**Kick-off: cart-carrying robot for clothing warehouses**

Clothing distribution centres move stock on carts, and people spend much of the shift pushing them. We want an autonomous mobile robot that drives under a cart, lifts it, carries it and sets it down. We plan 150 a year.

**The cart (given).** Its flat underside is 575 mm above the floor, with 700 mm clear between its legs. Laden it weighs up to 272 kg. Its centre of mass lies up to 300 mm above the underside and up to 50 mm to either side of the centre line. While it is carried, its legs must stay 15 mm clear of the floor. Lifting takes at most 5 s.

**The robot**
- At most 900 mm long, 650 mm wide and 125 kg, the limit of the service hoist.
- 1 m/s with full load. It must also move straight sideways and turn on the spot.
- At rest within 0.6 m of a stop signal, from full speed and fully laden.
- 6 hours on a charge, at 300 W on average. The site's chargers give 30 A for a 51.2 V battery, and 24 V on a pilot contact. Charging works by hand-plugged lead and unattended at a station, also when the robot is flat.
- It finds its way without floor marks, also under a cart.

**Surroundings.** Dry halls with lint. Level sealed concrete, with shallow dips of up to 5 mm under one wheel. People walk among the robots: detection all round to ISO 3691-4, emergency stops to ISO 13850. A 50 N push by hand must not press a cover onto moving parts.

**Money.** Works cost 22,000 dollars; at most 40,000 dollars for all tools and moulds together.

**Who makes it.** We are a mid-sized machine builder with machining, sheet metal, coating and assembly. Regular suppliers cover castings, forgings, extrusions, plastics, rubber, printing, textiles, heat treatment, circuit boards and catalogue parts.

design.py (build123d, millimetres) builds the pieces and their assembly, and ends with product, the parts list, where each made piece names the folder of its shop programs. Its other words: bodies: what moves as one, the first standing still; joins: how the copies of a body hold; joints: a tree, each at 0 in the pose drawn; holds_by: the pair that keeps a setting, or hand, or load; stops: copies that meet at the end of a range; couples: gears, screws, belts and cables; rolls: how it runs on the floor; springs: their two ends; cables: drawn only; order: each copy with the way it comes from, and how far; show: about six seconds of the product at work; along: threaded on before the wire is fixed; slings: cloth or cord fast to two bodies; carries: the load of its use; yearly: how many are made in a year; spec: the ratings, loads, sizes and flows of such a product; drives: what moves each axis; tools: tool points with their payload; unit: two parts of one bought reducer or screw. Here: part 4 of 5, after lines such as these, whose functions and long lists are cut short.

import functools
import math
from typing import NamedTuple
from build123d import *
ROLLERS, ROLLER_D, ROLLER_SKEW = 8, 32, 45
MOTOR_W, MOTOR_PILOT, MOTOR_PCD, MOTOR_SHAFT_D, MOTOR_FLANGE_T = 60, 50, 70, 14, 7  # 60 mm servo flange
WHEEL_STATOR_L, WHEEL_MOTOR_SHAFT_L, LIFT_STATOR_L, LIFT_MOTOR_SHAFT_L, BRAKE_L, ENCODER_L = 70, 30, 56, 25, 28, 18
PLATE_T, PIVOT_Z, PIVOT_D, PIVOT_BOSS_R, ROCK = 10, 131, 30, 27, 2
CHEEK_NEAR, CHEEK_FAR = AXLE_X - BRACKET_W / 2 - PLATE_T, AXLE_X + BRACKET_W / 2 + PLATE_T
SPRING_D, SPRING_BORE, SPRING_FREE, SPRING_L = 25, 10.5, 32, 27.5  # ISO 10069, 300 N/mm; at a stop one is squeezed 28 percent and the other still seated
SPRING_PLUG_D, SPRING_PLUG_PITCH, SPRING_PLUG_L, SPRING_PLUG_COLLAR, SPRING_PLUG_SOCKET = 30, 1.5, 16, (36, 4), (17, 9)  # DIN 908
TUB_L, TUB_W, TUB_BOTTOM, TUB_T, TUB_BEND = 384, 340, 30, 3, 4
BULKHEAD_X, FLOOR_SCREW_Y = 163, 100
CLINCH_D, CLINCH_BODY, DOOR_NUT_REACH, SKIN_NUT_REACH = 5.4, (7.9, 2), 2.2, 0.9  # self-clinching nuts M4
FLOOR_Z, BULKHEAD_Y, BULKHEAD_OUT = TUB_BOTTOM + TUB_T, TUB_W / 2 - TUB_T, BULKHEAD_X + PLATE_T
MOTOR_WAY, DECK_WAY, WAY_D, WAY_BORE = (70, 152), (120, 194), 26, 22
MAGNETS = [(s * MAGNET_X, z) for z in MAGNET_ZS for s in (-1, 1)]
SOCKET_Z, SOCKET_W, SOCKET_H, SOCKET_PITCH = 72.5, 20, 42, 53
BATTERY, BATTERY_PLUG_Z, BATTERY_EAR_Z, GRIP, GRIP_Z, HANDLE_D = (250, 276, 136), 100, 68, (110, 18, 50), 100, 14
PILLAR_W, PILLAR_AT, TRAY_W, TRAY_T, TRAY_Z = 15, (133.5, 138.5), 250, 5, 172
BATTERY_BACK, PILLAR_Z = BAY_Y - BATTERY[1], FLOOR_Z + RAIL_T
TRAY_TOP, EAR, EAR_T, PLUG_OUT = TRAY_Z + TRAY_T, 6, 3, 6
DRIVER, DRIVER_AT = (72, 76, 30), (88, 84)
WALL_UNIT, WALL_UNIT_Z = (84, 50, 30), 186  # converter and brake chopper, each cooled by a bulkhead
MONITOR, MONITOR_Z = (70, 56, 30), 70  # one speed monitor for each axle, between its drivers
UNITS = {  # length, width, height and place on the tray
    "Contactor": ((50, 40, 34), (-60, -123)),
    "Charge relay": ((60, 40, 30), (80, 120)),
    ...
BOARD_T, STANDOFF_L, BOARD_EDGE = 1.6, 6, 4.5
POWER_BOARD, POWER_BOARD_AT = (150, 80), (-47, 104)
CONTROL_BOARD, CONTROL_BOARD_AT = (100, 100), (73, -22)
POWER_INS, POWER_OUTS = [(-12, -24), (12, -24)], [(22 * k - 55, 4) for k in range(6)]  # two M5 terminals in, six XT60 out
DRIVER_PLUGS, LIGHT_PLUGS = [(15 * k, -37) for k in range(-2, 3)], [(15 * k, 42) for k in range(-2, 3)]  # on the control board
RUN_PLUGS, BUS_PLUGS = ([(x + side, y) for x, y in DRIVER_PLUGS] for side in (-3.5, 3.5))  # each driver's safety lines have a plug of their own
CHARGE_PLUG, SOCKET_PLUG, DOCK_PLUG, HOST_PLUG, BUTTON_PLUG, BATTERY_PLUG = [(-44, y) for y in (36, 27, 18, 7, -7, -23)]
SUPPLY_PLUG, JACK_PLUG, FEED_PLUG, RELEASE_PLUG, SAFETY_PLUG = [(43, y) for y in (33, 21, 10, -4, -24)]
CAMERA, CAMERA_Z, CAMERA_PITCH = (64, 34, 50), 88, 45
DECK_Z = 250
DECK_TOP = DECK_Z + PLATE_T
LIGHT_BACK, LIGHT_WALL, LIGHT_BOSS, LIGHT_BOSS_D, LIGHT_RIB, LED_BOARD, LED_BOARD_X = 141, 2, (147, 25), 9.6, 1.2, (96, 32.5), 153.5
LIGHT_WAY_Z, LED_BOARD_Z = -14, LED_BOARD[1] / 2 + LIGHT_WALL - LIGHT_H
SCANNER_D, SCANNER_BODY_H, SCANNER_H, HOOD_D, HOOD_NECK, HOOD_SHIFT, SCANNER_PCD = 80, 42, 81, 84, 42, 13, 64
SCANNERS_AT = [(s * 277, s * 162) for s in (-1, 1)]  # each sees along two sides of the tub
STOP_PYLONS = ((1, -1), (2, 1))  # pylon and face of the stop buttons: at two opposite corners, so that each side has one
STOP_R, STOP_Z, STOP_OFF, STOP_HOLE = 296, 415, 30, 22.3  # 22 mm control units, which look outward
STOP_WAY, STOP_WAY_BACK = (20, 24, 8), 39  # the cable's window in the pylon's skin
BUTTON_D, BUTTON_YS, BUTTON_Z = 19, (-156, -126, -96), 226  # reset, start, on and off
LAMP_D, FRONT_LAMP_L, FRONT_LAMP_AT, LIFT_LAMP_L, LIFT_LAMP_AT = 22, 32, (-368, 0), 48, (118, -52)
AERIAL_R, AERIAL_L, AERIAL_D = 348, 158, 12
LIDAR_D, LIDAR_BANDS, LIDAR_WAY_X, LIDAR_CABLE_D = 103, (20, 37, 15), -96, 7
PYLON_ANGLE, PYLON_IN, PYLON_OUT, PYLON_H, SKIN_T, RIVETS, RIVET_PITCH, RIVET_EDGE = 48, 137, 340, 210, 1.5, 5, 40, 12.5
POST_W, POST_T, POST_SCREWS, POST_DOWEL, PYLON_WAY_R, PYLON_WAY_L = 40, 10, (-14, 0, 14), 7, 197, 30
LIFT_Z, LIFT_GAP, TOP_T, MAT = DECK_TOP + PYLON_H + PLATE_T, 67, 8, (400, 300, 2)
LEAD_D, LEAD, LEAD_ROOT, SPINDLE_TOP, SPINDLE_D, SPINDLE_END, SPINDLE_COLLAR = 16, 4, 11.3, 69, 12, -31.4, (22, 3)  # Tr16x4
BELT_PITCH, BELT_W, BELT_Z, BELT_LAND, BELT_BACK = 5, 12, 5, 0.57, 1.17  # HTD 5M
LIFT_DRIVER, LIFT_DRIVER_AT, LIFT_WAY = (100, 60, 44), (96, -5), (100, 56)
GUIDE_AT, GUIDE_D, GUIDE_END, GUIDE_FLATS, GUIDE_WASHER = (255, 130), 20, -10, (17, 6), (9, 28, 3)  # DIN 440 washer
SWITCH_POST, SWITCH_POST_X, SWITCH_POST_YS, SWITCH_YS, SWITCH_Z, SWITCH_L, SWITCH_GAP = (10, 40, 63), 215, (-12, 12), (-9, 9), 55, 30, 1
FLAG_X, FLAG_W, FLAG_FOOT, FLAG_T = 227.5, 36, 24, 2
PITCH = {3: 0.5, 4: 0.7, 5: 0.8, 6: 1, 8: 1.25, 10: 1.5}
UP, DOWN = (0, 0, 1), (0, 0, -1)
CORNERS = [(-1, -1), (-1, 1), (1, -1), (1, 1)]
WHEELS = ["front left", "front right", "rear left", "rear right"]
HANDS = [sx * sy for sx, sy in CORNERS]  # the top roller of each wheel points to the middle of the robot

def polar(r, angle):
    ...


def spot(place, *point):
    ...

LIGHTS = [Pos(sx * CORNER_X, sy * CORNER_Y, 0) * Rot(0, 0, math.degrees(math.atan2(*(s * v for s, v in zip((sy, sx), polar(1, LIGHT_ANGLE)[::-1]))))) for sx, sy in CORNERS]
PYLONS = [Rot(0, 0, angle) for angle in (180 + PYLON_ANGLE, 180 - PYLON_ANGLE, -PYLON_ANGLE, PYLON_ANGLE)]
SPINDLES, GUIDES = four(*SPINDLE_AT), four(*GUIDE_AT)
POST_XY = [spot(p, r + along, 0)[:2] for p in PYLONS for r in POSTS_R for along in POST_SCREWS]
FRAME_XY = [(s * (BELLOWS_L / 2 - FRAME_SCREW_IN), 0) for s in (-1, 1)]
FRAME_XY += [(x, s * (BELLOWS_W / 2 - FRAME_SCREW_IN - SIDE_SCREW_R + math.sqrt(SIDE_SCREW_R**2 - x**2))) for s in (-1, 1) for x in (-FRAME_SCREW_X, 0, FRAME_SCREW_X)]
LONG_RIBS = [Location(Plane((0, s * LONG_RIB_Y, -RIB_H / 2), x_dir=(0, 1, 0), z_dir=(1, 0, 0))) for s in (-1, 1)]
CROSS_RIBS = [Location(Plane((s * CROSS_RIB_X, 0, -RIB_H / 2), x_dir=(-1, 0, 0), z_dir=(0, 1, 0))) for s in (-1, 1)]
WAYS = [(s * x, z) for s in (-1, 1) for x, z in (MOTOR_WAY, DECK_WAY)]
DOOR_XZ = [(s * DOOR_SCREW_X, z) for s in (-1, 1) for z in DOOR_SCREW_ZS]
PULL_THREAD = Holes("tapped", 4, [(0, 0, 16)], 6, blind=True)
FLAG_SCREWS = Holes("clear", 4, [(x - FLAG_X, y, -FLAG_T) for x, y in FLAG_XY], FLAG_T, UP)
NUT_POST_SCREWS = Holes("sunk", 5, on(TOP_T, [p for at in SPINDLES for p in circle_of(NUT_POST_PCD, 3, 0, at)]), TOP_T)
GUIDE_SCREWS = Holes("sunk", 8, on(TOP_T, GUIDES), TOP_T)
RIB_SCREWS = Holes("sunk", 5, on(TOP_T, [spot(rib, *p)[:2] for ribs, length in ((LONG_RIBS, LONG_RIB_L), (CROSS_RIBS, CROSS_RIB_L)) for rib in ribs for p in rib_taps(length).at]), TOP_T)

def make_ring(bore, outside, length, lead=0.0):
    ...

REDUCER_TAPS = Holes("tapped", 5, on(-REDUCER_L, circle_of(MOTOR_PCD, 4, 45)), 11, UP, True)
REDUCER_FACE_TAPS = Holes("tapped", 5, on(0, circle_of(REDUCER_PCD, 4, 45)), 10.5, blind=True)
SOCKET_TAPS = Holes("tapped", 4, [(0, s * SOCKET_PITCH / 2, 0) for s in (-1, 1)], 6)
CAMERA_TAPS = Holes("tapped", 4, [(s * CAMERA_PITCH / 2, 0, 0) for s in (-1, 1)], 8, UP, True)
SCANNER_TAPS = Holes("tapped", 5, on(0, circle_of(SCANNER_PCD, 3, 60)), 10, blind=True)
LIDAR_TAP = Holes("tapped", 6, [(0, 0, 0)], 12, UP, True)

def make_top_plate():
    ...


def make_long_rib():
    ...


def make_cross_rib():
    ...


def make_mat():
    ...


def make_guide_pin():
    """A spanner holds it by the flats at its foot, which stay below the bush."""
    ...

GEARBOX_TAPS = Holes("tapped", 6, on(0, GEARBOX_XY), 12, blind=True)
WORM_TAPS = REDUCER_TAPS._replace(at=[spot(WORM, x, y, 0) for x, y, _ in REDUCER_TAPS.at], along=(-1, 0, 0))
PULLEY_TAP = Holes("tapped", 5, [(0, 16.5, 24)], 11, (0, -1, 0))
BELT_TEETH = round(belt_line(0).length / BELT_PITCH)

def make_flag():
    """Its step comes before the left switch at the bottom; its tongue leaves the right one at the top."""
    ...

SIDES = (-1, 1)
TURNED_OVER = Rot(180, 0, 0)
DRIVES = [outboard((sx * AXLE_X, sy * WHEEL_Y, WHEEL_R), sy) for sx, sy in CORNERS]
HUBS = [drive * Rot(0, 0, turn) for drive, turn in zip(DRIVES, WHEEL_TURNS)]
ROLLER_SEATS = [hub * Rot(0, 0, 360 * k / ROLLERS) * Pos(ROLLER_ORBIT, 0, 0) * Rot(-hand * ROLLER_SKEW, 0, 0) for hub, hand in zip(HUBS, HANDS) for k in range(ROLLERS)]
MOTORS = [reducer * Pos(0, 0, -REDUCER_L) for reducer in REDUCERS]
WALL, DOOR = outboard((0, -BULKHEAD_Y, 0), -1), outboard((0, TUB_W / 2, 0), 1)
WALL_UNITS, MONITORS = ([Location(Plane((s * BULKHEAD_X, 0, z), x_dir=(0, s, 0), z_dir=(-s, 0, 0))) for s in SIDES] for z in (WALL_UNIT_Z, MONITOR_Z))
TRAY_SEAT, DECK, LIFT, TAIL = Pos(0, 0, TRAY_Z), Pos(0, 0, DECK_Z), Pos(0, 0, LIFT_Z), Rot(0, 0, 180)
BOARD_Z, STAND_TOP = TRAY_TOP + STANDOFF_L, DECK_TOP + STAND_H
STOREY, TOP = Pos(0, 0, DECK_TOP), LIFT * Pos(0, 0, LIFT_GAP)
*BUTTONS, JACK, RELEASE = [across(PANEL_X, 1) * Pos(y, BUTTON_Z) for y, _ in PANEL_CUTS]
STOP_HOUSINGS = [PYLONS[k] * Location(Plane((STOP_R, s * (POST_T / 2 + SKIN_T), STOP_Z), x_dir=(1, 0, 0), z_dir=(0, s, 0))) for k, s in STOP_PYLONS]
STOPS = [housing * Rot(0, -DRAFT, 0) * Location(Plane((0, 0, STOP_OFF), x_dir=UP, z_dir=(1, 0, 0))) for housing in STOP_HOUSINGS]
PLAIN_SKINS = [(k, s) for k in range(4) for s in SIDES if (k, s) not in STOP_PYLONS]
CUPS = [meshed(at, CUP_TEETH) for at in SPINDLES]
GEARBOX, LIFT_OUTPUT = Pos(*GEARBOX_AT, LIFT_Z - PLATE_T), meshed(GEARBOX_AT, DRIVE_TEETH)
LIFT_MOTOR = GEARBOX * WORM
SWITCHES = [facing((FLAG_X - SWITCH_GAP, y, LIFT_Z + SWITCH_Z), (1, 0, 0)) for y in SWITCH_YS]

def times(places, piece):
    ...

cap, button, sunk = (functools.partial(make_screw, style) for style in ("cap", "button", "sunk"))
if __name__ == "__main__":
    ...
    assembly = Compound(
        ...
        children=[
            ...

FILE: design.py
            *times(NUT_POST_SCREWS.seats(TOP), sunk(5, 16)),  # Nut post screw
            *times([LIFT * Pos(*at) for at in GUIDES], make_guide_pin()),  # Guide pin
            *times(GUIDE_SCREWS.seats(TOP), sunk(8, 20)),  # Guide screw
            *times([LIFT * Pos(*at, GUIDE_END - GUIDE_WASHER[2]) for at in GUIDES], make_ring(*GUIDE_WASHER)),  # Guide washer
            *times([LIFT * Pos(*at, GUIDE_END - GUIDE_WASHER[2]) * TURNED_OVER for at in GUIDES], button(8, 16)),  # Guide end screw
            *times([TOP * rib for rib in LONG_RIBS], make_long_rib()),  # Long rib
            *times([TOP * rib for rib in CROSS_RIBS], make_cross_rib()),  # Cross rib
            *times(RIB_SCREWS.seats(TOP), sunk(5, 20)),  # Rib screw
            TOP * Pos(FLAG_X, 0, 0) * make_flag(),  # Switch flag-1
            *times(FLAG_SCREWS.seats(TOP * Pos(FLAG_X, 0, 0)), button(4, 10)),  # Flag screw
            TOP * make_top_plate(),  # Top plate-1
            TOP * Pos(0, 0, TOP_T) * make_mat(),  # Mat-1
        ]
    )


# ---------------------------------------------------------------- cables

CEILING, RISER_X, OUTSIDE_X, PLUG_ROOM = DECK_Z - 12, 146, 205, 48  # where the harness runs
ROCKERS = ("rocker", "tail rocker")


def cable(d, *corners, rocker_from=None):
    """A cable along straight runs with round corners; from the corner named on, it rides on the rocker at its end."""
    points = [Vector(p) for p in corners]
    ways = [(b - a).normalized() for a, b in zip(points, points[1:])]
    needs = [0, *[math.tan(math.radians(a.get_angle(b)) / 2) for a, b in zip(ways, ways[1:])], 0]
    fits = [(b - a).length / (na + nb) for a, b, na, nb in zip(points, points[1:], needs, needs[1:])]
    through = [(0, points[0], ways[0])]
    for k in range(1, len(points) - 1):
        back = needs[k] * min(4 * d, fits[k - 1], fits[k])
        through += [(k, points[k] - ways[k - 1] * back, ways[k - 1]), (k, points[k] + ways[k] * back, ways[k])]
    through.append((len(points) - 1, points[-1], ways[-1]))
    through = [row for row, after in zip(through, through[1:]) if (row[1] - after[1]).length > 1 or row is through[0]] + through[-1:]
    return {"d": d, "finish": "black rubber", "through": [[ROCKERS[p.X > 0] if rocker_from and k >= rocker_from else "frame", [round(v, 2) for v in p], [round(v, 3) for v in way]] for k, p, way in through]}


def unit_plug(name, x):
    (_, w, h), (cx, cy) = UNITS[name]
    return cx + x, cy + 8 - w / 2, TRAY_TOP + h


def computer_lead(d, x, route, **more):
    """A cable that leaves the computer's flank straight, for the length of its plug, and then takes its route."""
    (_, w, h), (cx, cy) = UNITS["Computer"]
    x, y, z = cx + x, cy - w / 2 - PLUG_OUT, TRAY_TOP + h / 2 + 6
    return cable(d, (x, y, z), *route((x, y - PLUG_ROOM, z)), **more)


def wall_plug(e, y):
    return spot(WALL_UNITS[e], y, -WALL_UNIT[1] / 2 - PLUG_OUT, WALL_UNIT[2] / 2 + 6)


def monitor_plug(sx, y):
    return sx * (BULKHEAD_X - MONITOR[2] / 2 - 6), y, MONITOR_Z + MONITOR[1] / 2 + PLUG_OUT


def power_plug(x, y):
    return POWER_BOARD_AT[0] + x, POWER_BOARD_AT[1] + y, BOARD_Z + BOARD_T


def control_plug(x, y):
    return CONTROL_BOARD_AT[0] + x, CONTROL_BOARD_AT[1] + y, BOARD_Z + BOARD_T


def rise(plug, z=CEILING):
    return [plug, (plug[0], plug[1], z)]


def hop(a, b, z=CEILING):
    return [*rise(a, z), *rise(b, z)[::-1]]


def driver_plug(k, y):
    return CORNERS[k][0] * RISER_X, CORNERS[k][1] * y, DRIVER_AT[1] + DRIVER[0] / 2 + PLUG_OUT


def battery_lead(d, x, route):
    y, z = BATTERY_BACK - 2, FLOOR_Z + BATTERY_PLUG_Z
    return cable(d, (x, y, z), *route((x, y - 23, z)))


def to(plug, z=CEILING):
    return lambda start: hop(start, plug, z)


def dock_lead(d, inset, plug, depth=10.5):
    """It hangs in a loop, so that the door can be set down before it is unplugged."""
    y, z, low = spot(DOOR, 0, 0, -depth)[1], SOCKET_Z + 11 + inset, PILLAR_Z + 1 + inset
    return cable(d, (SOCKET_W / 2, y, z), (45 + inset, y, z), (45 + inset, y, low), *hop((110 - inset, y, low), plug, CEILING - 2 + inset))


def socket_lead(x, dz, plug):
    y, z = spot(WALL, 0, 0, -10.5)[1], SOCKET_Z + dz
    return cable(3, (SOCKET_W / 2, y, z), *hop((x, y, z), plug))


def deck_way(k, plug, dy, dz, z=CEILING):
    """From a plug on the tray out through the bulkhead's upper way at corner k."""
    (sx, sy), (y, way_z) = CORNERS[k], DECK_WAY
    return [*rise(plug, z), (sx * RISER_X, sy * (y + dy), z), (sx * RISER_X, sy * (y + dy), way_z + dz), (sx * OUTSIDE_X, sy * (y + dy), way_z + dz)]


def motor_cables(k):
    """Phases and brake from the driver; the encoder's lead goes to the speed monitor, which passes it on to the driver."""
    (sx, sy), z = CORNERS[k], MOTOR_WAY[1]
    power, encoder = spot(MOTORS[k], 0, MOTOR_W / 2 + 10, -22), spot(MOTORS[k], 0, MOTOR_W / 2 + 4.5, 7 - WHEEL_STATOR_L - BRAKE_L - ENCODER_L / 2)
    monitor = monitor_plug(sx, sy * 12)
    return [
        cable(6, *rise(driver_plug(k, 76), z), (sx * 200, sy * 76, z), *rise(power, z - 6)[::-1], rocker_from=3),
        cable(5, *rise(monitor, z), (monitor[0], sy * 63, z), (sx * 200, sy * 63, z), (encoder[0], sy * 55, z - 4), (encoder[0], sy * 55, encoder[2]), encoder, rocker_from=4),
        cable(5, *hop(monitor_plug(sx, sy * 24), driver_plug(k, 63), z - 10)),
    ]


def monitor_cable(sx, plug):
    """It rises between the tray and the wall unit."""
    start, riser = monitor_plug(sx, 0), sx * (TRAY_W / 2 + 4)
    return cable(4, *rise(start, start[2] + 15), *hop((riser, 0, start[2] + 40), plug, CEILING + 3))


def stop_cable(n, plug):
    """In through the skin, and down the hollow of the pylon."""
    pylon, r = PYLONS[STOP_PYLONS[n][0]], STOP_R - STOP_WAY_BACK
    hollow = [spot(pylon, r, 0, STOP_Z), spot(pylon, r, 0, STOP_Z - 40)]
    return cable(4, spot(STOPS[n], -9.85, 0, -STOP_WAY_BACK), *hollow, *hop(spot(pylon, PYLON_WAY_R, 0, DECK_TOP + 40), plug, CEILING - 5))


def camera_cable(k, socket):
    (sx, sy), y, z = CORNERS[k], MOTOR_WAY[0] - 0.5, MOTOR_WAY[1] - 8
    x, riser = sx * (CHEEK_FAR + CAMERA[2] / 2), sx * (RISER_X - 12)
    way = [(riser, sy * y, CEILING), (riser, sy * y, z), (sx * 200, sy * y, z), (x, sy * y, z - 6), (x, sy * y, CAMERA_Z), (x, sy * CAMERA[0] / 2, CAMERA_Z)]
    return computer_lead(4, socket, lambda start: [*rise(start), *way], rocker_from=6)


def panel_way(seat, dy, dz, depth=22):
    """The route to the back of a button, the key switch or the jack."""
    return lambda start: [*deck_way(2, start, dy, dz), (OUTSIDE_X + 15, seat.position.Y, seat.position.Z), spot(seat, 0, 0, -depth)]


def light_cable(k):
    (sx, sy), seat = CORNERS[k], DECK * LIGHTS[k]
    return cable(3, *deck_way(k, control_plug(*LIGHT_PLUGS[k]), 7, 0, CEILING + 6), (sx * OUTSIDE_X, sy * 195, DECK_Z - 14), spot(seat, LIGHT_BACK - 13, 0, LIGHT_WAY_Z), spot(seat, LED_BOARD_X, 0, LIGHT_WAY_Z))


def lift_lead(d, plug, along, x, y):
    """Up through the rear right pylon, over in the lift pack and down to the lift's driver."""
    foot = polar(PYLON_WAY_R + along, PYLON_ANGLE)
    return cable(d, *hop(plug, (*foot, LIFT_Z + 30), CEILING - 10), *lift_way(x, y, LIFT_Z + 30))


def lift_plug(x):
    return x, LIFT_DRIVER_AT[1] + LIFT_DRIVER[1] / 2 + PLUG_OUT, LIFT_Z - PLATE_T - LIFT_DRIVER[2] / 2 - 6


def lift_way(x, y, z):
    return [(x, y, z), (x, y, lift_plug(x)[2]), lift_plug(x)]


def lift_motor_lead(d, x, y, plug):
    return cable(d, lift_plug(x), (x, y, lift_plug(x)[2]), (plug[0], y, plug[2]), plug)


SCANNER_PLUG_Z, LAMP_PLUG_Z, LIDAR_PLUG_Z = DECK_Z - 22, LIFT_Z - 25, STAND_TOP + 11
CABLES = [
    battery_lead(6, -50, to(unit_plug("Contactor", -20), CEILING + 3)),
    cable(6, *hop(unit_plug("Contactor", 20), power_plug(*POWER_INS[0]), CEILING + 3)),
    battery_lead(6, -36, to(power_plug(*POWER_INS[1]), CEILING + 7)),
    battery_lead(5, -24, to(wall_plug(0, 30))),
    battery_lead(7, -11, to(unit_plug("Charge relay", -20))),
    battery_lead(4, 18, to(control_plug(*BATTERY_PLUG), CEILING - 6)),
    battery_lead(3, 30, panel_way(BUTTONS[2], -6, 3)),
    cable(7, *hop(spot(WALL, 0, SOCKET_Z + SOCKET_H / 2, -10.5), unit_plug("Charge relay", -9))),
    socket_lead(45, 4, control_plug(*SOCKET_PLUG)),
    socket_lead(55, -4, unit_plug("Safety controller", 24)),
    socket_lead(35, 12, unit_plug("Charge relay", -27)),
    dock_lead(7, 0, unit_plug("Charge relay", 20)),
    dock_lead(3, 6, control_plug(*DOCK_PLUG)),
    dock_lead(3, 6, unit_plug("Charge relay", 27), depth=13.5),
    cable(3, *hop(control_plug(*CHARGE_PLUG), unit_plug("Charge relay", 2), CEILING - 8)),
    cable(3, *hop(unit_plug("Safety controller", 0), unit_plug("Charge relay", 9), CEILING + 8)),
    *[cable(6, *hop(power_plug(*POWER_OUTS[out]), driver_plug(k, 103), CEILING - 8)) for k, out in enumerate((1, 0, 2, 4))],
    cable(6, *hop(power_plug(*POWER_OUTS[3]), wall_plug(1, 0))),
    *[cable(5, *hop(control_plug(*RUN_PLUGS[k]), driver_plug(k, 112), CEILING - 2)) for k in range(4)],
    *[cable(4, *hop(control_plug(*BUS_PLUGS[k]), driver_plug(k, 119), CEILING + 3)) for k in range(4)],
    *[lead for k in range(4) for lead in motor_cables(k)],
    *[monitor_cable(sx, unit_plug("Safety controller", x)) for sx, x in zip(SIDES, (-15, 8))],
    lift_lead(6, power_plug(*POWER_OUTS[5]), -8, 93, 57),
    lift_lead(5, control_plug(*RUN_PLUGS[4]), 8, 102, 62),
    lift_lead(4, control_plug(*BUS_PLUGS[4]), 0, 98, 50),
    lift_motor_lead(6, 72, 62, spot(LIFT_MOTOR, 0, MOTOR_W / 2 + 10, -22)),
    lift_motor_lead(5, 58, 51, spot(LIFT_MOTOR, 0, MOTOR_W / 2 + 8, -LIFT_STATOR_L - BRAKE_L - ENCODER_L / 2)),
    *[cable(3, spot(switch, 0, 0, -SWITCH_L), spot(switch, 0, 0, -SWITCH_L - 20), *lift_way(x, y, LIFT_Z + z)) for switch, (x, y, z) in zip(SWITCHES, ((103, 49, 40), (108, 54, 46)))],
    cable(3, (85, LIFT_DRIVER_AT[1] - LIFT_DRIVER[1] / 2, LAMP_PLUG_Z), (85, LIFT_LAMP_AT[1], LAMP_PLUG_Z), (LIFT_LAMP_AT[0] - LAMP_D / 2, LIFT_LAMP_AT[1], LAMP_PLUG_Z)),
    computer_lead(4, -48, to(wall_plug(0, 15))),
    cable(4, *hop(wall_plug(0, -20), control_plug(*SUPPLY_PLUG))),
    cable(4, *hop(control_plug(*FEED_PLUG), unit_plug("Safety controller", -10))),
    cable(5, *hop(unit_plug("Safety controller", 29), control_plug(*SAFETY_PLUG), CEILING - 4)),
    cable(3, *hop(unit_plug("Safety controller", -30), unit_plug("Contactor", 0), CEILING + 8)),
    computer_lead(5, 30, to(unit_plug("Safety controller", -25))),
    computer_lead(4, 46, to(control_plug(*HOST_PLUG))),
    computer_lead(5, 12, to(unit_plug("Radio", -20), CEILING + 6)),
    computer_lead(LIDAR_CABLE_D, -2, lambda p: [p, (LIDAR_WAY_X, p[1], TRAY_TOP + 44), (LIDAR_WAY_X, 0, TRAY_TOP + 44), (LIDAR_WAY_X, 0, LIDAR_PLUG_Z), (-LIDAR_D / 2 - 5, 0, LIDAR_PLUG_Z)]),
    camera_cable(1, -32),
    camera_cable(3, -18),
    cable(5, *deck_way(0, unit_plug("Safety controller", -20), -2, 6), (-OUTSIDE_X, SCANNERS_AT[0][1], SCANNER_PLUG_Z), (SCANNERS_AT[0][0] + SCANNER_D / 2, SCANNERS_AT[0][1], SCANNER_PLUG_Z)),
    cable(5, *deck_way(3, unit_plug("Safety controller", 19), -2, 6), (OUTSIDE_X + 15, SCANNERS_AT[1][1], SCANNER_PLUG_Z), (SCANNERS_AT[1][0] - SCANNER_D / 2, SCANNERS_AT[1][1], SCANNER_PLUG_Z)),
    *[stop_cable(n, unit_plug("Safety controller", x)) for n, x in enumerate((-5, 13))],
    cable(3, *panel_way(BUTTONS[0], 3, 6)(unit_plug("Safety controller", 4))),
    cable(3, *panel_way(BUTTONS[1], -2, 7)(control_plug(*BUTTON_PLUG))),
    cable(4, *panel_way(RELEASE * Pos(0, 10, 0), 0, 1, 45)(control_plug(*RELEASE_PLUG))),
    cable(3, *panel_way(JACK, -6, -2, 13)(control_plug(*JACK_PLUG))),
    *[light_cable(k) for k in range(4)],

    cable(3, *deck_way(0, control_plug(*LIGHT_PLUGS[4]), -7, -1, CEILING + 6), (-OUTSIDE_X - 30, FRONT_LAMP_AT[1], CEILING), (FRONT_LAMP_AT[0] + LAMP_D / 2, FRONT_LAMP_AT[1], CEILING)),
    cable(3, *deck_way(0, unit_plug("Radio", 0), 1, -7, CEILING + 8), (8 - OUTSIDE_X, -180, DECK_Z - 20), spot(DECK * LIGHTS[0], 100, 58, LIGHT_WAY_Z), spot(DECK * PYLONS[0], AERIAL_R, 0, LIGHT_WAY_Z), spot(DECK * PYLONS[0], AERIAL_R, 0, 0)),
]


# ---------------------------------------------------------------- lists for the product

AL, SHEET_AL, WHITE, BLACK = "aluminium 6061-T6", "aluminium 5052-H32", "#ebe7e0 paint", "black plastic"


def batch(name, count=1, k=0):
    """The k-th run of so many copies."""
    return [f"{name}-{k * count + n + 1}" for n in range(count)]


def each(k, *names):
    return [f"{name}-{k + 1}" for name in names]


def made(material, finish, *names, **more):
    return {name: {"folder": name.lower().replace(" ", "_"), "material": material, "finish": finish, **more} for name in names}


def standard(size, *names, **more):
    plated = {"finish": "zinc steel"} if size.startswith(("ISO4762", "ISO7380", "ISO10642")) else {}
    return {name: {"bought": size, **plated, **more} for name in names}


def bought(what, material, finish, grams, *threads):
    return {"bought": what, "material": material, "finish": finish, "grams": grams, **({"threads": list(threads)} if threads else {})}


def thread(male, d, pitch, start, end):
    return {"male": male, "d": d, "pitch": pitch, "from": [0, 0, start], "to": [0, 0, end]}


def taps(*rows):
    return [{"male": False, "d": row.d, "pitch": row.pitch, "from": list(p), "to": list(Vector(p) + Vector(row.along) * row.depth)} for row in rows for p in row.at]


def put(copies, way, travel=60):
    return {"put": copies, "from": [round(v, 4) for v in way], "travel": travel}


def group(name, first, *steps):
    return {"group": name, "steps": [{"put": first}, *steps]}


def axis(place, sign=1):
    return place.z_axis.direction * sign


def hinge(name, on_body, place, way=None):
    return {"name": name, "type": "hinge", "on": on_body, "moves": name, "at": list(place.position), "axis": list(way or axis(place))}


def disc(side, k):
    return f"{side} disc {'RH' if HANDS[k] > 0 else 'LH'}-{k // 2 + 1}"


def skin_on(*face):
    return f"Button skin-{STOP_PYLONS.index(face) + 1}" if face in STOP_PYLONS else f"Pylon skin-{PLAIN_SKINS.index(face) + 1}"


MOTOR_PARTS = ("stator", "rotor", "brake", "encoder")
WHEEL_MOTOR = "servo motor 48 V 400 W 3000 rpm, 1.27 N m, 60 flange, with 24 V brake and safety sine-cosine encoder"
LIFT_SERVO = "servo motor 48 V 200 W 3000 rpm, 0.64 N m, 60 flange, with 24 V brake and 2500-line encoder"
PLANETARY = "planetary reducer 20:1, size 60 (PLE60), pilot 40, 4 x M5 on 52, keyed 14 mm shaft"
WORM_BOX = "worm gearbox 10:1, 25 mm centres, keyed 14 mm shaft"
LIDAR = "3D lidar, 16 channels, 360 degrees, 9 to 32 V 12 W, Ethernet"
SCANNER = "safety laser scanner, 270 degrees, 24 V 4 W"
STOP = "emergency stop mushroom button, 22 mm, twist release, 2 NC, 24 V 3 A"
KEY_SWITCH = "key switch, 22 mm, spring return, 2 NO, 24 V 3 A"
PUSH, PUSH_SWITCH = (f"short stainless push button 19 mm, {action}, 24 V 2 A" for action in ("momentary", "latching"))
SPOT_LAMP = "blue LED lamp 24 V 1 W with M6 stud"
IDLER = "smooth flanged belt idler 40 x 18 with ball bearings, bore 8"
WHEEL_BEARING, THRUST_BEARING = "sealed ball bearing 6905-2RS, 25 x 42 x 9", "axial ball bearing 51101, 12 x 26 x 9"
STEEL_BALLS = ("bearing steel 100Cr6", "ground steel")

PIECES = {
    **made(SHEET_AL, WHITE, "Tub", "Door", "Pylon skin", "Button skin"),
    **made(AL, WHITE, "Bulkhead", "Deck", "Lift base", "Top plate", "Pylon post", "Bearing block"),
    **made(AL, "aluminium", "Deck bearer", "Tray", "Tray pillar", "Battery guide", "Long rib", "Cross rib", "Stop block", "Spring seat", "Axle cheek", "Drive bracket", "Bearing cap", "Hub"),
    **made(AL, "aluminium", "Cup pulley", "Nut post", "Guide housing", "Switch post", "Outer disc RH", "Outer disc LH", "Inner disc RH", "Inner disc LH"),
    **made(AL, "black paint", "Hub cap", "Lidar stand"),
    **made("mild steel S235", WHITE, "Hatch"),
    **made("mild steel S235", "#7d7a74 paint", "Button panel"),
    **made("mild steel S235", "zinc steel", "Fender stay", "Switch flag", "Lower bellows frame", "Upper bellows frame"),
    **made("alloy steel 42CrMo4", "blackened steel", "Pivot pin"),
    **made("steel C45", "blackened steel", "Pivot cap", "Wheel shaft", "Hub spacer", "Guide pin", "Lift screw"),
    **made("phosphor bronze", "bronze", "Lift nut"),
    **made("bearing steel 100Cr6", "ground steel", "Roller pin"),
    **made("free-cutting steel 11SMnPb30", "blackened steel", "Roller core"),
    **made("TPU", "#55524f rubber", "Roller tread"),
    **made("ABS", "#ebe7e0 plastic", "Nose cover", "Tail cover", "Chin", "Cover boss"),
    **made("ABS", "#a8a6a2 plastic", "Number plate"),
    **made("PA12", "yellow paint", "Stop housing"),
    **made("PC", "#45e0d0 plastic", "Light lens"),
    **made("acrylic", "#3a3030 plastic", "Nose window", "Tail window"),
    **made("ABS", BLACK, "Hatch frame", "Lidar cone", "Light shade"),
    **made("rubber", "black rubber", "Mat"),
    **made("fabric", "black rubber", "Bellows side", "Bellows end"),
    **made("FR4", "green", "Power board", "Control board", "LED board"),
    **standard("ISO4762 M3x6", "Board screw"),
    **standard("ISO4762 M3x6", "Keeper screw", finish=WHITE),  # their heads keep the bellows' lowest fold off the rim
    **standard("ISO4762 M4x8", "Unit screw"),
    **standard("ISO4762 M4x10", "Driver screw", "Stay screw", "Lift driver screw", "Wall unit screw", "Monitor screw"),
    **standard("ISO4762 M4x16", "Camera screw"),
    **standard("ISO4762 M5x16", "Motor screw"),
    **standard("ISO4762 M5x20", "Block screw"),
    **standard("ISO4762 M5x30", "Cover screw"),
    **standard("ISO4762 M6x16", "Bearer screw", "Tray screw", "Battery screw"),
    **standard("ISO4762 M6x80", "Lidar screw"),
    **standard("ISO4762 M8x20", "Pivot screw"),
    **standard("ISO4762 M8x20", "Hub bolt", finish="blackened steel"),
    **standard("ISO4762 M8x25", "Cheek screw", "Stop block screw"),
    **standard("ISO4762 M8x45", "Idler bolt"),
    **standard("ISO4762 M10x25", "Pivot bolt"),
    **standard("ISO7380 M3x6", "Fender screw"),
    **standard("ISO7380 M4x6", "Earth screw", "Roller screw"),
    **standard("ISO7380 M4x8", "Door screw", "Stop housing screw"),
    **standard("ISO7380 M4x8", "Socket screw", finish="blackened steel"),
    **standard("ISO7380 M4x10", "Flag screw", "Panel screw"),
    **standard("ISO7380 M4x12", "Outer disc screw", "Inner disc screw"),
    **standard("ISO7380 M4x16", "Lower frame screw"),
    **standard("ISO7380 M5x10", "End screw"),
    **standard("ISO7380 M5x12", "Tub wall screw", "Tub floor screw"),
    **standard("ISO7380 M5x20", "Housing screw"),
    **standard("ISO7380 M6x20", "Pillar screw"),
    **standard("ISO7380 M8x16", "Guide end screw"),
    **standard("ISO10642 M3x12", "Upper frame screw"),
    **standard("ISO10642 M4x16", "Lens screw"),
    **standard("ISO10642 M5x12", "Scanner screw"),
    **standard("ISO10642 M5x16", "Nut post screw"),
    **standard("ISO10642 M5x20", "Switch post screw", "Rib screw"),
    **standard("ISO10642 M5x25", "Pylon foot screw", "Pylon top screw"),
    **standard("ISO10642 M5x50", "Reducer screw"),
    **standard("ISO10642 M6x16", "Deck screw"),
    **standard("ISO10642 M6x20", "Gearbox screw"),
    **standard("ISO10642 M8x20", "Guide screw"),
    **standard("ISO4026 M5x8", "Pulley set screw"),
    **standard("ISO2338 4x12", "Stand dowel", "Lidar dowel", "Pylon dowel", "Hub dowel"),
    **standard("ISO7089 M4", "Frame washer"),
    **standard("ISO7089 M8", "Idler washer"),
    **standard("ISO7040 M8", "Idler nut"),
    **standard("ISO4035 M8x1", "Switch nut", "Jack nut"),
    **standard("JACK 5.5x2.1", "Release jack"),
    **standard("RIVET 3x13", "Pylon rivet"),
    **standard("INSERT M4x8", "Lens insert"),
    **standard("MAGNET 10x3", "Hatch magnet"),
    **standard("CLINCH M4", "Skin nut"),
    **standard("BEARING 6805", "Pulley bearing outer ring", "Pulley bearing inner ring"),
    "Wheel bearing outer ring": bought(WHEEL_BEARING, *STEEL_BALLS, 28),
    "Wheel bearing inner ring": bought(WHEEL_BEARING, *STEEL_BALLS, 14),
    "Thrust bearing race": bought(THRUST_BEARING, *STEEL_BALLS, 13.6),
    "Thrust bearing washer": bought(THRUST_BEARING, *STEEL_BALLS, 8.4),
    "Needle bearing": bought("needle roller bearing HK0810, 8 x 12 x 10, greased", *STEEL_BALLS, 3),
    "Roller thrust washer": bought("thrust washer 8 x 15 x 1.5, oil-filled sintered bronze", "sintered bronze", "bronze", 1.3),
    "Pivot shim": bought("shim ring DIN 988, 30 x 42 x 1", "spring steel", "bright steel", 5.3),
    "Cheek dowel": bought("pull dowel ISO 8735, 6 m6 x 16, with an M4 thread", *STEEL_BALLS, 2.7, *taps(PULL_THREAD)),
    "Diamond pin": bought("diamond locating pin with collar, head 3.9 x 6, shank 4 r6, hardened", *STEEL_BALLS, 1.2),
    "Door nut": bought("self-clinching nut M4 for a 5.4 hole, zinc steel", "mild steel S235", "zinc steel", 0.8, thread(False, 4, PITCH[4], CLINCH_BODY[1], -DOOR_NUT_REACH)),
    "Way grommet": bought("rubber edge grommet for a 26 hole in a 10 panel, bore 22, EPDM", "rubber", "black rubber", 3),
    "Lidar grommet": bought("split rubber grommet for a 24 hole in a 10 panel, 7 cable, EPDM", "rubber", "black rubber", 5),
    "End washer": bought("washer DIN 440, 5.5 x 18 x 2, zinc steel", "mild steel S235", "zinc steel", 3.6),
    "Guide washer": bought("washer DIN 440, 9 x 28 x 3, zinc steel", "mild steel S235", "zinc steel", 13),
    "Pivot bush": bought("flanged composite bush 30 x 34 x 16, flange 42", "steel backed PTFE", "bright steel", 31),
    "Block bush": bought("flanged composite bush 12 x 14 x 7, flange 20", "steel backed PTFE", "bright steel", 3.4),
    "Guide bush": bought("wrapped composite bush 20 x 23 x 15", "steel backed PTFE", "bright steel", 11.5),
    "Shaft seal": bought("rotary lip seal G 30 x 37 x 4, nbr", "rubber", "black rubber", 1.3),
    "Roller seal": bought("rotary lip seal G 8 x 12 x 3, nbr", "rubber", "black rubber", 0.4),
    "Rocker spring": bought(f"polyurethane spring ISO 10069, {SPRING_D} x {SPRING_BORE}, {SPRING_FREE} free, 90 Shore A, 300 N/mm", "rubber", "#d8b020 rubber", 15),
    "Spring plug": bought("screw plug DIN908 M30x1.5, steel, hexagon socket 17", "mild steel S235", "zinc steel", 96, thread(True, SPRING_PLUG_D, SPRING_PLUG_PITCH, 0, -SPRING_PLUG_L)),
    "Hub key": bought("square-ended parallel key DIN6885 B 8 x 7 x 20, steel C45", "steel C45", "bright steel", 8.8),
    "Reducer key": bought("parallel key DIN6885 A 5 x 5 x 25, steel C45", "steel C45", "bright steel", 4.7),
    "Drive pulley key": bought("parallel key DIN6885 A 5 x 5 x 20, steel C45", "steel C45", "bright steel", 3.7),
    "Lift screw key": bought("parallel key DIN6885 A 4 x 4 x 10, steel C45", "steel C45", "bright steel", 1.1),
    "Standoff": bought("brass hexagon standoff M3 x 6, male and female", "brass C360", "brass", 1.4, thread(True, 3, 0.5, 0, -6), thread(False, 3, 0.5, STANDOFF_L, 1)),
    "Reducer": bought(PLANETARY, "steel C45", "blackened steel", 780, *taps(REDUCER_FACE_TAPS, REDUCER_TAPS)),
    "Reducer output": bought(PLANETARY, "alloy steel 42CrMo4", "ground steel", 240),
    "Reducer input": bought(PLANETARY, "alloy steel 42CrMo4", "ground steel", 80),
    **{f"Wheel motor {part}": bought(WHEEL_MOTOR, "aluminium and steel", "black paint", grams) for part, grams in zip(MOTOR_PARTS, (850, 380, 380, 90))},
    **{f"Lift motor {part}": bought(LIFT_SERVO, "aluminium and steel", "black paint", grams) for part, grams in zip(MOTOR_PARTS, (620, 290, 380, 90))},
    "Worm gearbox": bought(WORM_BOX, "aluminium A380", "black paint", 620, *taps(GEARBOX_TAPS, WORM_TAPS)),
    "Worm wheel shaft": bought(WORM_BOX, "steel C45", "ground steel", 280),
    "Worm": bought(WORM_BOX, "case-hardening steel 16MnCr5", "ground steel", 50),
    "Drive pulley": bought("timing pulley HTD 5M, 30 teeth, for belts to 15 wide, bore 14, keyway", AL, "aluminium", 95, *taps(PULLEY_TAP)),
    "Idler sleeve": bought(IDLER, "steel C45", "bright steel", 20),
    "Idler roller": bought(IDLER, AL, "aluminium", 70),
    "Belt": {**bought(f"timing belt HTD 5M, {BELT_W} wide, endless, {BELT_TEETH * BELT_PITCH} long, {BELT_TEETH} teeth", "rubber", "black rubber", 70), "flexible": True},
    "Battery": bought("LiFePO4 battery pack 51.2 V 40 Ah with protection board, thermistors, CAN, remote switch input, 24 V charger wake input, 50 A breaker, 40 A charge fuse and a 10 A fused outlet", "steel case", "black paint", 16000),
    "Charging socket": bought("shuttered panel charging socket 60 V 30 A with pilot contact and two break contacts that the plug opens", "PA6", BLACK, 45, *taps(SOCKET_TAPS)),
    "Dock contacts": bought("charging contact block 60 V 30 A with pilot contact", "PA6", BLACK, 60, *taps(SOCKET_TAPS)),
    "Charge relay": bought("two-channel charge relay 60 V 40 A, 24 V coils, with pilot inputs and auxiliary contact", "PA6", BLACK, 160),
    "Brake chopper": bought("shunt regulator 60 V with built-in resistor of 3.3 ohm, 1 kJ a stop", AL, "aluminium", 240),
    "Contactor": bought("DC contactor 100 A, 24 V coil, with precharge", "PA6", BLACK, 190),
    "Converter": bought("DC-DC converter 48 V to 24 V 200 W, fused", AL, "aluminium", 220),
    "Safety controller": bought("two-channel safety controller 24 V 5 W, with pulse-tested 2 A outputs, safe bus and Ethernet", "PC", "yellow plastic", 210),
    "Speed monitor": bought("two-axis safe speed and direction monitor 24 V 3 W, sine-cosine inputs with pass-through, safe bus", "PC", "yellow plastic", 130),
    "Computer": bought("fanless navigation computer 24 V 35 W with inertial sensor", AL, "dark grey paint", 650),
    "Radio": bought("Wi-Fi client radio, PoE, 3 W", AL, "dark grey paint", 90),
    "Wheel driver": bought("servo driver 20 to 72 V 12 A, 30 A peak, CAN, two quick-stop inputs, safe torque off, safe brake output with release terminal", AL, "dark grey paint", 240),
    "Lift driver": bought("servo driver 20 to 72 V 8 A, 20 A peak, CAN, safe torque off, brake and lamp outputs", AL, "black paint", 330),
    "Camera": bought("depth camera, USB, 5 V 3 W", AL, "dark grey paint", 140, *taps(CAMERA_TAPS)),
    "Scanner": bought(SCANNER, AL, "dark grey paint", 330, *taps(SCANNER_TAPS)),
    "Scanner hood": bought(SCANNER, "PC", BLACK, 90),
    "Lidar base": bought(LIDAR, AL, "aluminium", 380, *taps(LIDAR_TAP)),
    "Lidar window": bought(LIDAR, "PC", "#23232e plastic", 330),
    "Lidar cap": bought(LIDAR, AL, "aluminium", 130),
    "Aerial": bought("Wi-Fi whip aerial with M8 stud", "ABS", BLACK, 25, thread(True, 8, PITCH[8], 0, -PLATE_T)),
    "Front lamp": bought(SPOT_LAMP, "PC", "white plastic", 12, thread(True, 6, PITCH[6], 0, PLATE_T)),
    "Front lamp lens": bought(SPOT_LAMP, "PC", "#3c50ff plastic", 2),
    "Lift lamp": bought("blue LED beacon 24 V 3 W with M6 stud", "PC", "#3c50ff plastic", 24, thread(True, 6, PITCH[6], 0, PLATE_T)),
    "Limit switch": bought("inductive proximity switch M8 x 1, 24 V, 2 mm range", "brass C360", "nickel", 10, thread(True, 8, 1, 0, -SWITCH_L)),
    "Stop button body": bought(STOP, "PA6", "yellow plastic", 14, thread(True, 22, 1.5, -13, -0.5)),
    "Stop button head": bought(STOP, "PA6", "red plastic", 14),
    "Stop button nut": bought(STOP, "PA6", "grey plastic", 4, thread(False, 22, 1.5, 0, 6)),
    "Stop button contacts": bought(STOP, "PA6", "grey plastic", 28),
    "Key switch body": bought(KEY_SWITCH, "PA6", BLACK, 12, thread(True, 22, 1.5, -16, -2)),
    "Key switch lock": bought(KEY_SWITCH, "brass C360", "nickel", 24),
    "Key switch nut": bought(KEY_SWITCH, "PA6", "grey plastic", 2.5, thread(False, 22, 1.5, 0, 5)),
    "Key switch contacts": bought(KEY_SWITCH, "PA6", "grey plastic", 30),
    "Push button": bought(PUSH, "stainless steel 304", "stainless steel", 25, thread(True, BUTTON_D, 1, 0, -16)),
    "Push button nut": bought(PUSH, "brass C360", "nickel", 4, thread(False, BUTTON_D, 1, 0, 3)),
    "Push switch": bought(PUSH_SWITCH, "stainless steel 304", "stainless steel", 25, thread(True, BUTTON_D, 1, 0, -16)),
    "Push switch nut": bought(PUSH_SWITCH, "brass C360", "nickel", 4, thread(False, BUTTON_D, 1, 0, 3)),
}


def drive_case(k):
    """What stands still of a wheel's drive."""
    return [
        *each(k, "Drive bracket", "Bearing cap", "Shaft seal", "Reducer", "Wheel motor stator", "Wheel motor brake", "Wheel motor encoder", "Fender stay", "Fender screw", "Cover boss", "Cover screw"),
        *batch("Wheel bearing outer ring", 2, k),
        *batch("Reducer screw", 4, k),
        *batch("Motor screw", 4, k),
        *batch("Stay screw", 2, k),
    ]


def rocker_body(e):
    """End e: 0 is the nose, 1 the tail."""
    return [
        *drive_case(2 * e),
        *drive_case(2 * e + 1),
        *each(0, f"{ENDS[e]} cover", f"{ENDS[e]} window"),
        *each(e, "Camera"),
        *batch("Axle cheek", 2, e),
        *batch("Pivot bush", 2, e),
        *batch("Spring seat", 2, e),
        *batch("Cheek screw", 8, e),
        *batch("Cheek dowel", 4, e),
        *batch("Camera screw", 2, e),
    ]


def wheel_body(k):
    return [
        *each(k, "Wheel shaft", "Hub spacer", "Hub key", "Reducer output", "Reducer key", "Hub", "Hub cap", "Hub bolt"),
        disc("Outer", k),
        disc("Inner", k),
        *batch("Wheel bearing inner ring", 2, k),
        *batch("Outer disc screw", 8, k),
        *batch("Inner disc screw", 4, k),
        *batch("Hub dowel", 2, k),
        *batch("Roller pin", ROLLERS, k),
        *batch("Roller thrust washer", 2 * ROLLERS, k),
        *batch("Roller screw", ROLLERS, k),
    ]


ROLLER_NAMES = [f"{wheel} roller {n + 1}" for wheel in WHEELS for n in range(ROLLERS)]
ENDS = ("Nose", "Tail")
RIBS, BELLOWS = ([*batch(a, 2), *batch(b, 2)] for a, b in (("Long rib", "Cross rib"), ("Bellows side", "Bellows end")))
BODIES = {
    "frame": ["Tub-1"],
    ROCKERS[0]: [*rocker_body(0), "Chin-1"],
    ROCKERS[1]: rocker_body(1),
    **{f"{wheel} wheel": wheel_body(k) for k, wheel in enumerate(WHEELS)},
    **{f"{wheel} rotor": each(k, "Wheel motor rotor", "Reducer input") for k, wheel in enumerate(WHEELS)},
    **{name: [*each(n, "Roller core", "Roller tread"), *batch("Needle bearing", 2, n), *batch("Roller seal", 2, n)] for n, name in enumerate(ROLLER_NAMES)},
    "lift rotor": ["Lift motor rotor-1", "Worm-1"],
    "lift drive": each(0, "Worm wheel shaft", "Drive pulley key", "Drive pulley", "Pulley set screw"),
    **{f"idler {k + 1}": each(k, "Idler roller") for k in range(2)},
    **{f"screw {k + 1}": each(k, "Lift screw", "Cup pulley", "Lift screw key", "Pulley bearing inner ring", "Thrust bearing washer", "End washer", "End screw") for k in range(4)},
    "platform": [
        *each(0, "Top plate", "Mat", "Upper bellows frame", "Switch flag"),
        *[copy for k in range(4) for copy in each(k, "Lift nut", "Nut post", "Guide pin", "Guide screw", "Guide washer", "Guide end screw")],
        *RIBS,
        *batch("Rib screw", len(RIB_SCREWS.at)),
        *batch("Nut post screw", 12),
        *batch("Upper frame screw", len(FRAME_XY)),
        *batch("Frame washer", len(FRAME_XY), 1),
        *batch("Flag screw", 2),
    ],
}

LIFT_GROMMET = f"Way grommet-{2 * len(WAYS) + 1}"

# Screws into metal are locked, by a nylon patch where they hold plastics and by medium thread locker elsewhere; it is not listed
JOINS = [
    *[[f"Roller tread-{n + 1}", f"Roller core-{n + 1}", "overmould"] for n in range(len(ROLLER_NAMES))],
    *[[ring, f"Roller core-{n + 1}", "press"] for n in range(len(ROLLER_NAMES)) for name in ("Needle bearing", "Roller seal") for ring in batch(name, 2, n)],
    *[[ring, f"Wheel shaft-{k + 1}", "press"] for k in range(4) for ring in batch("Wheel bearing inner ring", 2, k)],
    *[[*each(k, a, b), "press"] for k in range(4) for a, b in (("Shaft seal", "Bearing cap"), ("Lift nut", "Nut post"), ("Guide bush", "Guide housing"), ("Block bush", "Bearing block"))],
    *[[*each(k, "Pulley bearing inner ring", "Cup pulley"), "press"] for k in range(4)],
    *[[nut, "Tub-1", "press"] for nut in batch("Door nut", len(DOOR_XZ))],  # the sheet flows into a toothed undercut, which is drawn plain
    *[[nut, f"Button skin-{n + 1}", "press"] for n in range(2) for nut in batch("Skin nut", 2, n)],
    *[[*each(k, "Pivot bush", "Axle cheek"), "press"] for k in range(4)],
    *[[seat, f"Axle cheek-{2 * e + 1}", "press"] for e in range(2) for seat in batch("Spring seat", 2, e)],
    *[[dowel, f"Axle cheek-{k + 1}", "press"] for k in range(4) for dowel in batch("Cheek dowel", 2, k)],
    *[[dowel, "Deck-1", "press"] for dowel in ("Stand dowel-1", *batch("Pylon dowel", 4))],
    *[[dowel, f"Pylon post-{2 * k + 2}", "press"] for k, dowel in enumerate(batch("Pylon dowel", 4, 1))],
    *[[dowel, "Lidar stand-1", "press"] for dowel in each(0, "Lidar dowel", "Diamond pin")],
    *[[insert, f"Light lens-{k + 1}", "press"] for k in range(4) for insert in batch("Lens insert", 2, k)],  # knurled and melted in
    *[[dowel, f"Hub-{k + 1}", "press"] for k in range(4) for dowel in batch("Hub dowel", 2, k)],
    ["Lidar grommet-1", "Deck-1", "snap"],
    *[[grommet, f"Bulkhead-{e + 1}", "snap"] for e in range(2) for grommet in batch("Way grommet", len(WAYS), e)],
    [LIFT_GROMMET, "Lift base-1", "snap"],
    ["Lidar cone-1", "Deck-1", "glue"],
    ["Chin-1", "Nose cover-1", "glue"],
    ["Number plate-1", skin_on(2, -1), "glue"],
    ["Hatch frame-1", "Tub-1", "glue"],
    *[[magnet, piece, how] for magnet in batch("Hatch magnet", len(MAGNETS)) for piece, how in (("Hatch frame-1", "glue"), ("Hatch-1", "magnet"))],
    *[[piece, f"{end} cover-1", "glue"] for e, end in enumerate(ENDS) for piece in (f"{end} window-1", *batch("Cover boss", 2, e))],
    *[[*each(k, "Light shade", "Light lens"), "glue"] for k in range(4)],
    *[[piece, "Top plate-1", "glue"] for piece in ("Mat-1", *RIBS)],
    *[[side, end, "sew"] for side in BELLOWS[:2] for end in BELLOWS[2:]],
    *[[panel, "Lower bellows frame-1", "glue"] for panel in BELLOWS],
    *[[washer, f"{frame} bellows frame-1", "glue"] for k, frame in enumerate(("Lower", "Upper")) for washer in batch("Frame washer", len(FRAME_XY), k)],
]


# ---------------------------------------------------------------- order of assembly


def wheel_steps(k):
    out, first = axis(DRIVES[k]), k * ROLLERS
    rollers, fitting = [], []
    for n in range(first, first + ROLLERS):
        along, radial = axis(ROLLER_SEATS[n]), ROLLER_SEATS[n].x_axis.direction
        ends = lambda *names: [put(each(2 * n + e, *names), along * sign, 30) for e, sign in enumerate((1, -1))]
        inside = [*ends("Needle bearing"), *ends("Roller seal")]
        rollers.append(group(ROLLER_NAMES[n], each(n, "Roller core"), put(each(n, "Roller tread"), along, 85), *inside))
        fitting += [put([f"@{ROLLER_NAMES[n]}"], radial, 50), put(batch("Roller thrust washer", 2, n), radial, 30)]
        fitting += [put(each(n, "Roller pin"), -along, 120), put(each(n, "Roller screw"), along, 30)]
    discs = [put([disc("Outer", k)], out, 30), put(batch("Outer disc screw", 8, k), out, 20), put([disc("Inner", k)], -out, 30), put(batch("Inner disc screw", 4, k), -out, 20)]
    dowels = [put([copy], out * sign, 20) for copy, sign in zip(batch("Hub dowel", 2, k), (1, -1))]
    return [*rollers, group(f"{WHEELS[k]} wheel", each(k, "Hub"), *dowels, *discs, *fitting)]


def drive_steps(k):
    out, name = axis(DRIVES[k]), WHEELS[k]
    bearings = [put(each(2 * k + n, "Wheel bearing inner ring", "Wheel bearing outer ring"), out * sign) for n, sign in enumerate(SIDES)]
    return [
        group(f"{name} shaft", each(k, "Wheel shaft"), *bearings),
        group(f"{name} reducer", each(k, "Reducer", "Reducer output", "Reducer input"), put(each(k, "Reducer key"), HUBS[k].x_axis.direction, 15)),
        group(f"{name} cap", each(k, "Bearing cap"), put(each(k, "Shaft seal"), out, 20)),
        group(
            f"{name} drive",
            each(k, "Drive bracket"),
            put([f"@{name} shaft"], out),
            put(each(k, "Hub spacer"), out),
            put([f"@{name} cap"], out),
            put(each(k, "Hub key"), HUBS[k].x_axis.direction, 25),
            put([f"@{name} reducer"], -out, 80),
            put(batch("Reducer screw", 4, k), out, 80),
            put(each(k, *[f"Wheel motor {part}" for part in MOTOR_PARTS]), -out),
            put(batch("Motor screw", 4, k), -out, 130),
            put(each(k, "Fender stay"), UP),
            put(batch("Stay screw", 2, k), UP),
        ),
    ]


def axle_steps(e):
    out, end, (inner, outer) = Vector(SIDES[e], 0, 0), ENDS[e], (2 * e, 2 * e + 1)
    chin = [] if e else [put(["Chin-1"], DOWN, 20)]
    return [
        group(f"{end} cheek", each(outer, "Axle cheek"), put(each(outer, "Pivot bush"), out, 20), put(batch("Cheek dowel", 2, outer), -out, 20), put(each(e, "Camera"), out), put(batch("Camera screw", 2, e), -out, 25)),
        group(
            f"{end} axle",
            each(inner, "Axle cheek"),
            put(each(inner, "Pivot bush"), -out, 20),
            put(batch("Spring seat", 2, e), UP, 40),
            put(batch("Cheek dowel", 2, inner), out, 20),
            *[put([f"@{WHEELS[k]} drive"], out) for k in (inner, outer)],
            put(batch("Cheek screw", 4, inner), -out, 35),
            put([f"@{end} cheek"], out),
            put(batch("Cheek screw", 4, outer), out, 35),
        ),
        group(f"{end} skin", [f"{end} cover-1"], put([f"{end} window-1"], -out, 20), put(batch("Cover boss", 2, e), -out, 20), *chin),
    ]


def bulkhead_steps(e):
    out = Vector(SIDES[e], 0, 0)
    steps = [put(batch("Way grommet", len(WAYS), e), out, 20), put(batch("Wheel driver", 2, e), -out), put(batch("Driver screw", 4, e), -out, 40)]
    steps += [put([("Converter-1", "Brake chopper-1")[e]], -out), put(batch("Wall unit screw", 2, e), -out, 40)]
    steps += [put(each(e, "Speed monitor"), -out), put(batch("Monitor screw", 2, e), -out, 40)]
    steps += [put(each(e, "Pivot pin"), out, 20), put(batch("Pivot screw", 4, e), -out, 40), put(batch("Stop block", 2, e), out), put(batch("Stop block screw", 4, e), -out, 40)]
    return group(f"bulkhead {e + 1}", each(e, "Bulkhead"), *steps)


def pylon_steps(k):
    side = PYLONS[k].y_axis.direction
    near, far = ([f"@skin {k + 1}" if (k, s) in STOP_PYLONS else skin_on(k, s)] for s in SIDES)
    return group(f"pylon {k + 1}", far, put(batch("Pylon post", 2, k), -side, 20), put(near, -side, 20), put(batch("Pylon rivet", 2 * RIVETS, k), -side, 20))


def stop_steps(n):
    """Nut and contacts go in by the housing's open side."""
    out, away = axis(STOPS[n]), STOPS[n].x_axis.direction
    inside = [{"put": each(n, name), "path": [[round(v, 3) for v in move] for move in (out * -back, away * -60)]} for name, back in (("Stop button nut", 12), ("Stop button contacts", 5))]
    return [
        group(f"skin {STOP_PYLONS[n][0] + 1}", each(n, "Button skin"), put(batch("Skin nut", 2, n), axis(STOP_HOUSINGS[n], -1), 15)),
        group(f"stop {n + 1}", each(n, "Stop housing"), put(each(n, "Stop button body", "Stop button head"), out, 25), *inside),
    ]


def spindle_steps(k):
    return [
        group(f"cup {k + 1}", each(k, "Cup pulley"), put(each(k, "Pulley bearing inner ring", "Pulley bearing outer ring"), DOWN, 20)),
        group(f"lift screw {k + 1}", each(k, "Lift screw"), put(each(k, "Lift screw key"), CUPS[k].x_axis.direction, 15)),
        group(f"block {k + 1}", each(k, "Bearing block"), put(each(k, "Block bush"), DOWN, 15), put(each(k, "Thrust bearing race", "Thrust bearing washer"), UP, 30)),
        group(f"guide {k + 1}", each(k, "Guide housing"), put(each(k, "Guide bush"), UP, 30)),
        group(f"post {k + 1}", each(k, "Nut post"), put(each(k, "Lift nut"), DOWN, 25)),
        group(f"light {k + 1}", each(k, "Light lens"), put(batch("Lens insert", 2, k), UP, 15), put(each(k, "LED board"), UP, 35), put(each(k, "Light shade"), -LIGHTS[k].x_axis.direction, 15)),
    ]


def all_four(name, way, travel=60):
    return put([f"@{name} {k + 1}" for k in range(4)], way, travel)


FORWARD, BACK, LEFT, RIGHT = (-1, 0, 0), (1, 0, 0), (0, -1, 0), (0, 1, 0)

# The tray is screwed in and wired from above while the tub is open; the leads for lidar, stop buttons and lift are passed up through the deck and plug in at their far ends.
# Service: the battery is unplugged behind the hatch and drawn out by the door, where the fuses are too. Wheels come off through the fenders' mouths, and
# camera and pivot are reached from below. The deck lifts off with all that it carries after eight screws; then the bearers come off, and each cover after four
# screws, and a drive comes out sideways. The top plate lifts off with pins and bellows, after the screws of the nut posts and, from below, those of the
# guide washers and the lower frame.
ORDER = [
    *[step for n in range(2) for step in stop_steps(n)],
    *[step for k in range(4) for step in (*wheel_steps(k), *drive_steps(k), pylon_steps(k), *spindle_steps(k))],
    *[step for e in range(2) for step in (*axle_steps(e), bulkhead_steps(e))],
    group(
        "tray",
        ["Tray-1"],
        put([f"{name}-1" for name in UNITS], UP),
        put(batch("Unit screw", 2 * len(UNITS)), UP),
        put(batch("Standoff", 8), UP),
        put(["Power board-1", "Control board-1"], UP),
        put(batch("Board screw", 8), UP),
    ),
    group("door", ["Door-1"], put(["Dock contacts-1"], LEFT, 30), put(batch("Socket screw", 2, 1), RIGHT, 20)),
    group(
        "panel",
        ["Button panel-1"],
        put([*batch("Push button", 2), "Push switch-1", "Release jack-1"], BACK, 30),
        put(each(0, "Key switch body", "Key switch lock"), BACK, 30),
        put([*batch("Push button nut", 2), "Push switch nut-1", "Key switch nut-1", "Jack nut-1", "Earth screw-1"], FORWARD, 30),
        put(["Key switch contacts-1"], FORWARD, 30),
    ),
    group(
        "deck",
        ["Deck-1"],
        put(["Stand dowel-1", *batch("Pylon dowel", 4)], UP, 20),
        put(["Lidar stand-1"], UP, 20),
        put(each(0, "Lidar dowel", "Diamond pin"), UP, 20),
        put(["Lidar grommet-1"], UP, 20),
        put(["Lidar cone-1"], UP, 80),
        put(each(0, "Lidar base", "Lidar window", "Lidar cap"), UP, 20),
        put(["Lidar screw-1"], DOWN, 90),
        all_four("pylon", UP, 20),
        put(batch("Pylon foot screw", len(POST_XY)), DOWN, 30),
        put(batch("Pylon dowel", 4, 1), UP, 20),
        put(["Aerial-1"], UP, 20),
        all_four("light", DOWN, 20),
        put(batch("Lens screw", 8), UP, 25),
        *[put(each(k, "Scanner", "Scanner hood"), DOWN, 20) for k in range(2)],
        put(batch("Scanner screw", 6), UP, 25),
        put(["Number plate-1"], -PYLONS[2].y_axis.direction, 15),
        put(["@panel"], DOWN, 20),
        put(batch("Panel screw", 2), DOWN, 90),
        put(each(0, "Front lamp", "Front lamp lens"), DOWN, 20),
    ),
    group(
        "lift gearmotor",
        each(0, "Worm gearbox", "Worm wheel shaft", "Worm"),
        put(each(0, *[f"Lift motor {part}" for part in MOTOR_PARTS]), BACK, 40),
        put(batch("Motor screw", 4, 4), BACK, 115),
        put(["Drive pulley key-1"], LIFT_OUTPUT.x_axis.direction, 15),
    ),
    group(
        "lift",
        ["Lift base-1"],
        put([LIFT_GROMMET], UP, 20),
        all_four("block", DOWN, 20),
        put(batch("Block screw", 12), DOWN, 30),
        all_four("cup", UP, 30),
        all_four("lift screw", UP),
        put(batch("End washer", 4), DOWN, 10),
        put(batch("End screw", 4), DOWN, 20),
        put(["@lift gearmotor"], DOWN),
        put(batch("Gearbox screw", 4), UP, 50),
        put(["Drive pulley-1"], UP, 40),
        put(["Pulley set screw-1"], LIFT_OUTPUT.y_axis.direction, 25),
        *[put(each(k, "Idler sleeve", "Idler roller"), UP, 30) for k in range(2)],
        put(batch("Idler bolt", 2), UP),
        # Each post is held with its holes in line while its screw is turned by hand, a tooth for 0.1, until the four are level; then the belt links them.
        *[{**put([f"@post {k + 1}"], UP, 68), "lead": LEAD, "at": [*at, LIFT_Z]} for k, at in enumerate(SPINDLES)],
        {"put": ["Belt-1"], "in_place": "threaded"},  # endless, and laid round the pulleys with both idlers slack
        put(batch("Idler washer", 2), DOWN, 20),
        put(batch("Idler nut", 2), DOWN, 20),
        put(["Lift driver-1", "Lift lamp-1"], DOWN, 20),
        put(batch("Lift driver screw", 2), DOWN),
        put(["Switch post-1"], UP, 20),
        put(batch("Switch post screw", 2), DOWN, 25),
        put(batch("Limit switch", 2), BACK, 30),
        put(batch("Switch nut", 2), FORWARD, 20),
        all_four("guide", UP, 20),
        put(batch("Housing screw", 12), DOWN, 30),  # left loose until the pins have centred the housings
        put(batch("Keeper screw", 4), UP, 20),
    ),
    group("bellows", BELLOWS[:1], put(BELLOWS[2:3], BACK, 20), put(BELLOWS[3:], FORWARD, 20), put(BELLOWS[1:2], LEFT, 20)),
    *[group(f"{frame} frame", [f"{frame} bellows frame-1"], put(batch("Frame washer", len(FRAME_XY), k), way, 10)) for k, (frame, way) in enumerate((("Lower", DOWN), ("Upper", UP)))],
    group(  # built upside down on the bench
        "top plate",
        ["Top plate-1"],
        put([*RIBS, "Switch flag-1", *batch("Guide pin", 4)], DOWN, 20),
        put([*batch("Rib screw", len(RIB_SCREWS.at)), *batch("Guide screw", 4)], UP, 30),
        put(batch("Flag screw", 2), DOWN, 70),
        put(["@bellows"], DOWN, 90),
        put(["@Upper frame"], DOWN, 90),
        put(batch("Upper frame screw", len(FRAME_XY)), UP, 30),
        put(["@Lower frame"], DOWN, 30),
    ),
    {"put": ["Tub-1"]},
    put(batch("Door nut", len(DOOR_XZ)), LEFT, 20),
    put(["Hatch frame-1"], RIGHT, 20),
    put(batch("Hatch magnet", len(MAGNETS)), RIGHT, 20),
    put(["Charging socket-1"], RIGHT, 30),
    put(batch("Socket screw", 2), LEFT, 20),
    put(["@bulkhead 1", "@bulkhead 2"], UP, 230),
    *[put(batch("Tub wall screw", 4, k), (0, s, 0), 20) for k, s in enumerate(SIDES)],
    put(batch("Tub floor screw", 4), DOWN, 20),
    *[put([copy], (s, 0, 0), 150) for e, s in enumerate(SIDES) for copy in (f"@{ENDS[e]} axle", *each(e, "Pivot shim", "Pivot cap", "Pivot bolt"))],
    put(batch("Rocker spring", 4), UP),
    put(batch("Spring plug", 4), UP, 30),
    put(["Battery guide-1"], RIGHT, TUB_W),
    put(batch("Tray pillar", 4), UP, 220),
    put(batch("Pillar screw", 4), DOWN, 25),
    put(["@tray"], UP, 100),
    put(batch("Tray screw", 4), UP, 100),
    *[step for e, end in enumerate(ENDS) for step in (put([f"@{end} skin"], UP, 230), put(batch("Cover screw", 2, e), (SIDES[e], 0, 0), 80))],
    put(batch("Fender screw", 4), UP),
    *[step for e, s in enumerate(SIDES) for step in (put(each(e, "Deck bearer"), UP), put(batch("Bearer screw", 3, e), (s, 0, 0), 70))],
    *[put([copy], axis(DRIVES[k]), 90) for k in range(4) for copy in (f"@{WHEELS[k]} wheel", *each(k, "Hub cap", "Hub bolt"))],
    put(["@deck"], UP, 100),
    put(batch("Deck screw", 8), UP, 25),
    *[put(copies, axis(housing), 20) for n, housing in enumerate(STOP_HOUSINGS) for copies in ([f"@stop {n + 1}"], batch("Stop housing screw", 2, n))],
    put(["@lift"], UP, 80),
    put(batch("Pylon top screw", len(POST_XY)), UP, 30),
    put(["@top plate"], UP, 90),
    put(batch("Nut post screw", 12), UP, 30),
    put(batch("Guide washer", 4), DOWN, 10),
    *[put([screw], DOWN, 25) for screw in (*batch("Guide end screw", 4), *batch("Lower frame screw", len(FRAME_XY)))],
    put(["Mat-1"], UP, 20),
    put(["Battery-1"], RIGHT, TUB_W),
    put(batch("Battery screw", 2), RIGHT, 40),
    {"put": ["@door"], "path": [[0, 20, 0], [0, 0, -27], [0, 100, 0]]},
    put(batch("Door screw", len(DOOR_XZ)), RIGHT, 20),
    put(["Hatch-1"], LEFT, 20),
]

product = {
    "name": "Warehouse mobile robot with lift",
    "yearly": 150,
    "pieces": PIECES,
    "bodies": BODIES,
    "joins": JOINS,
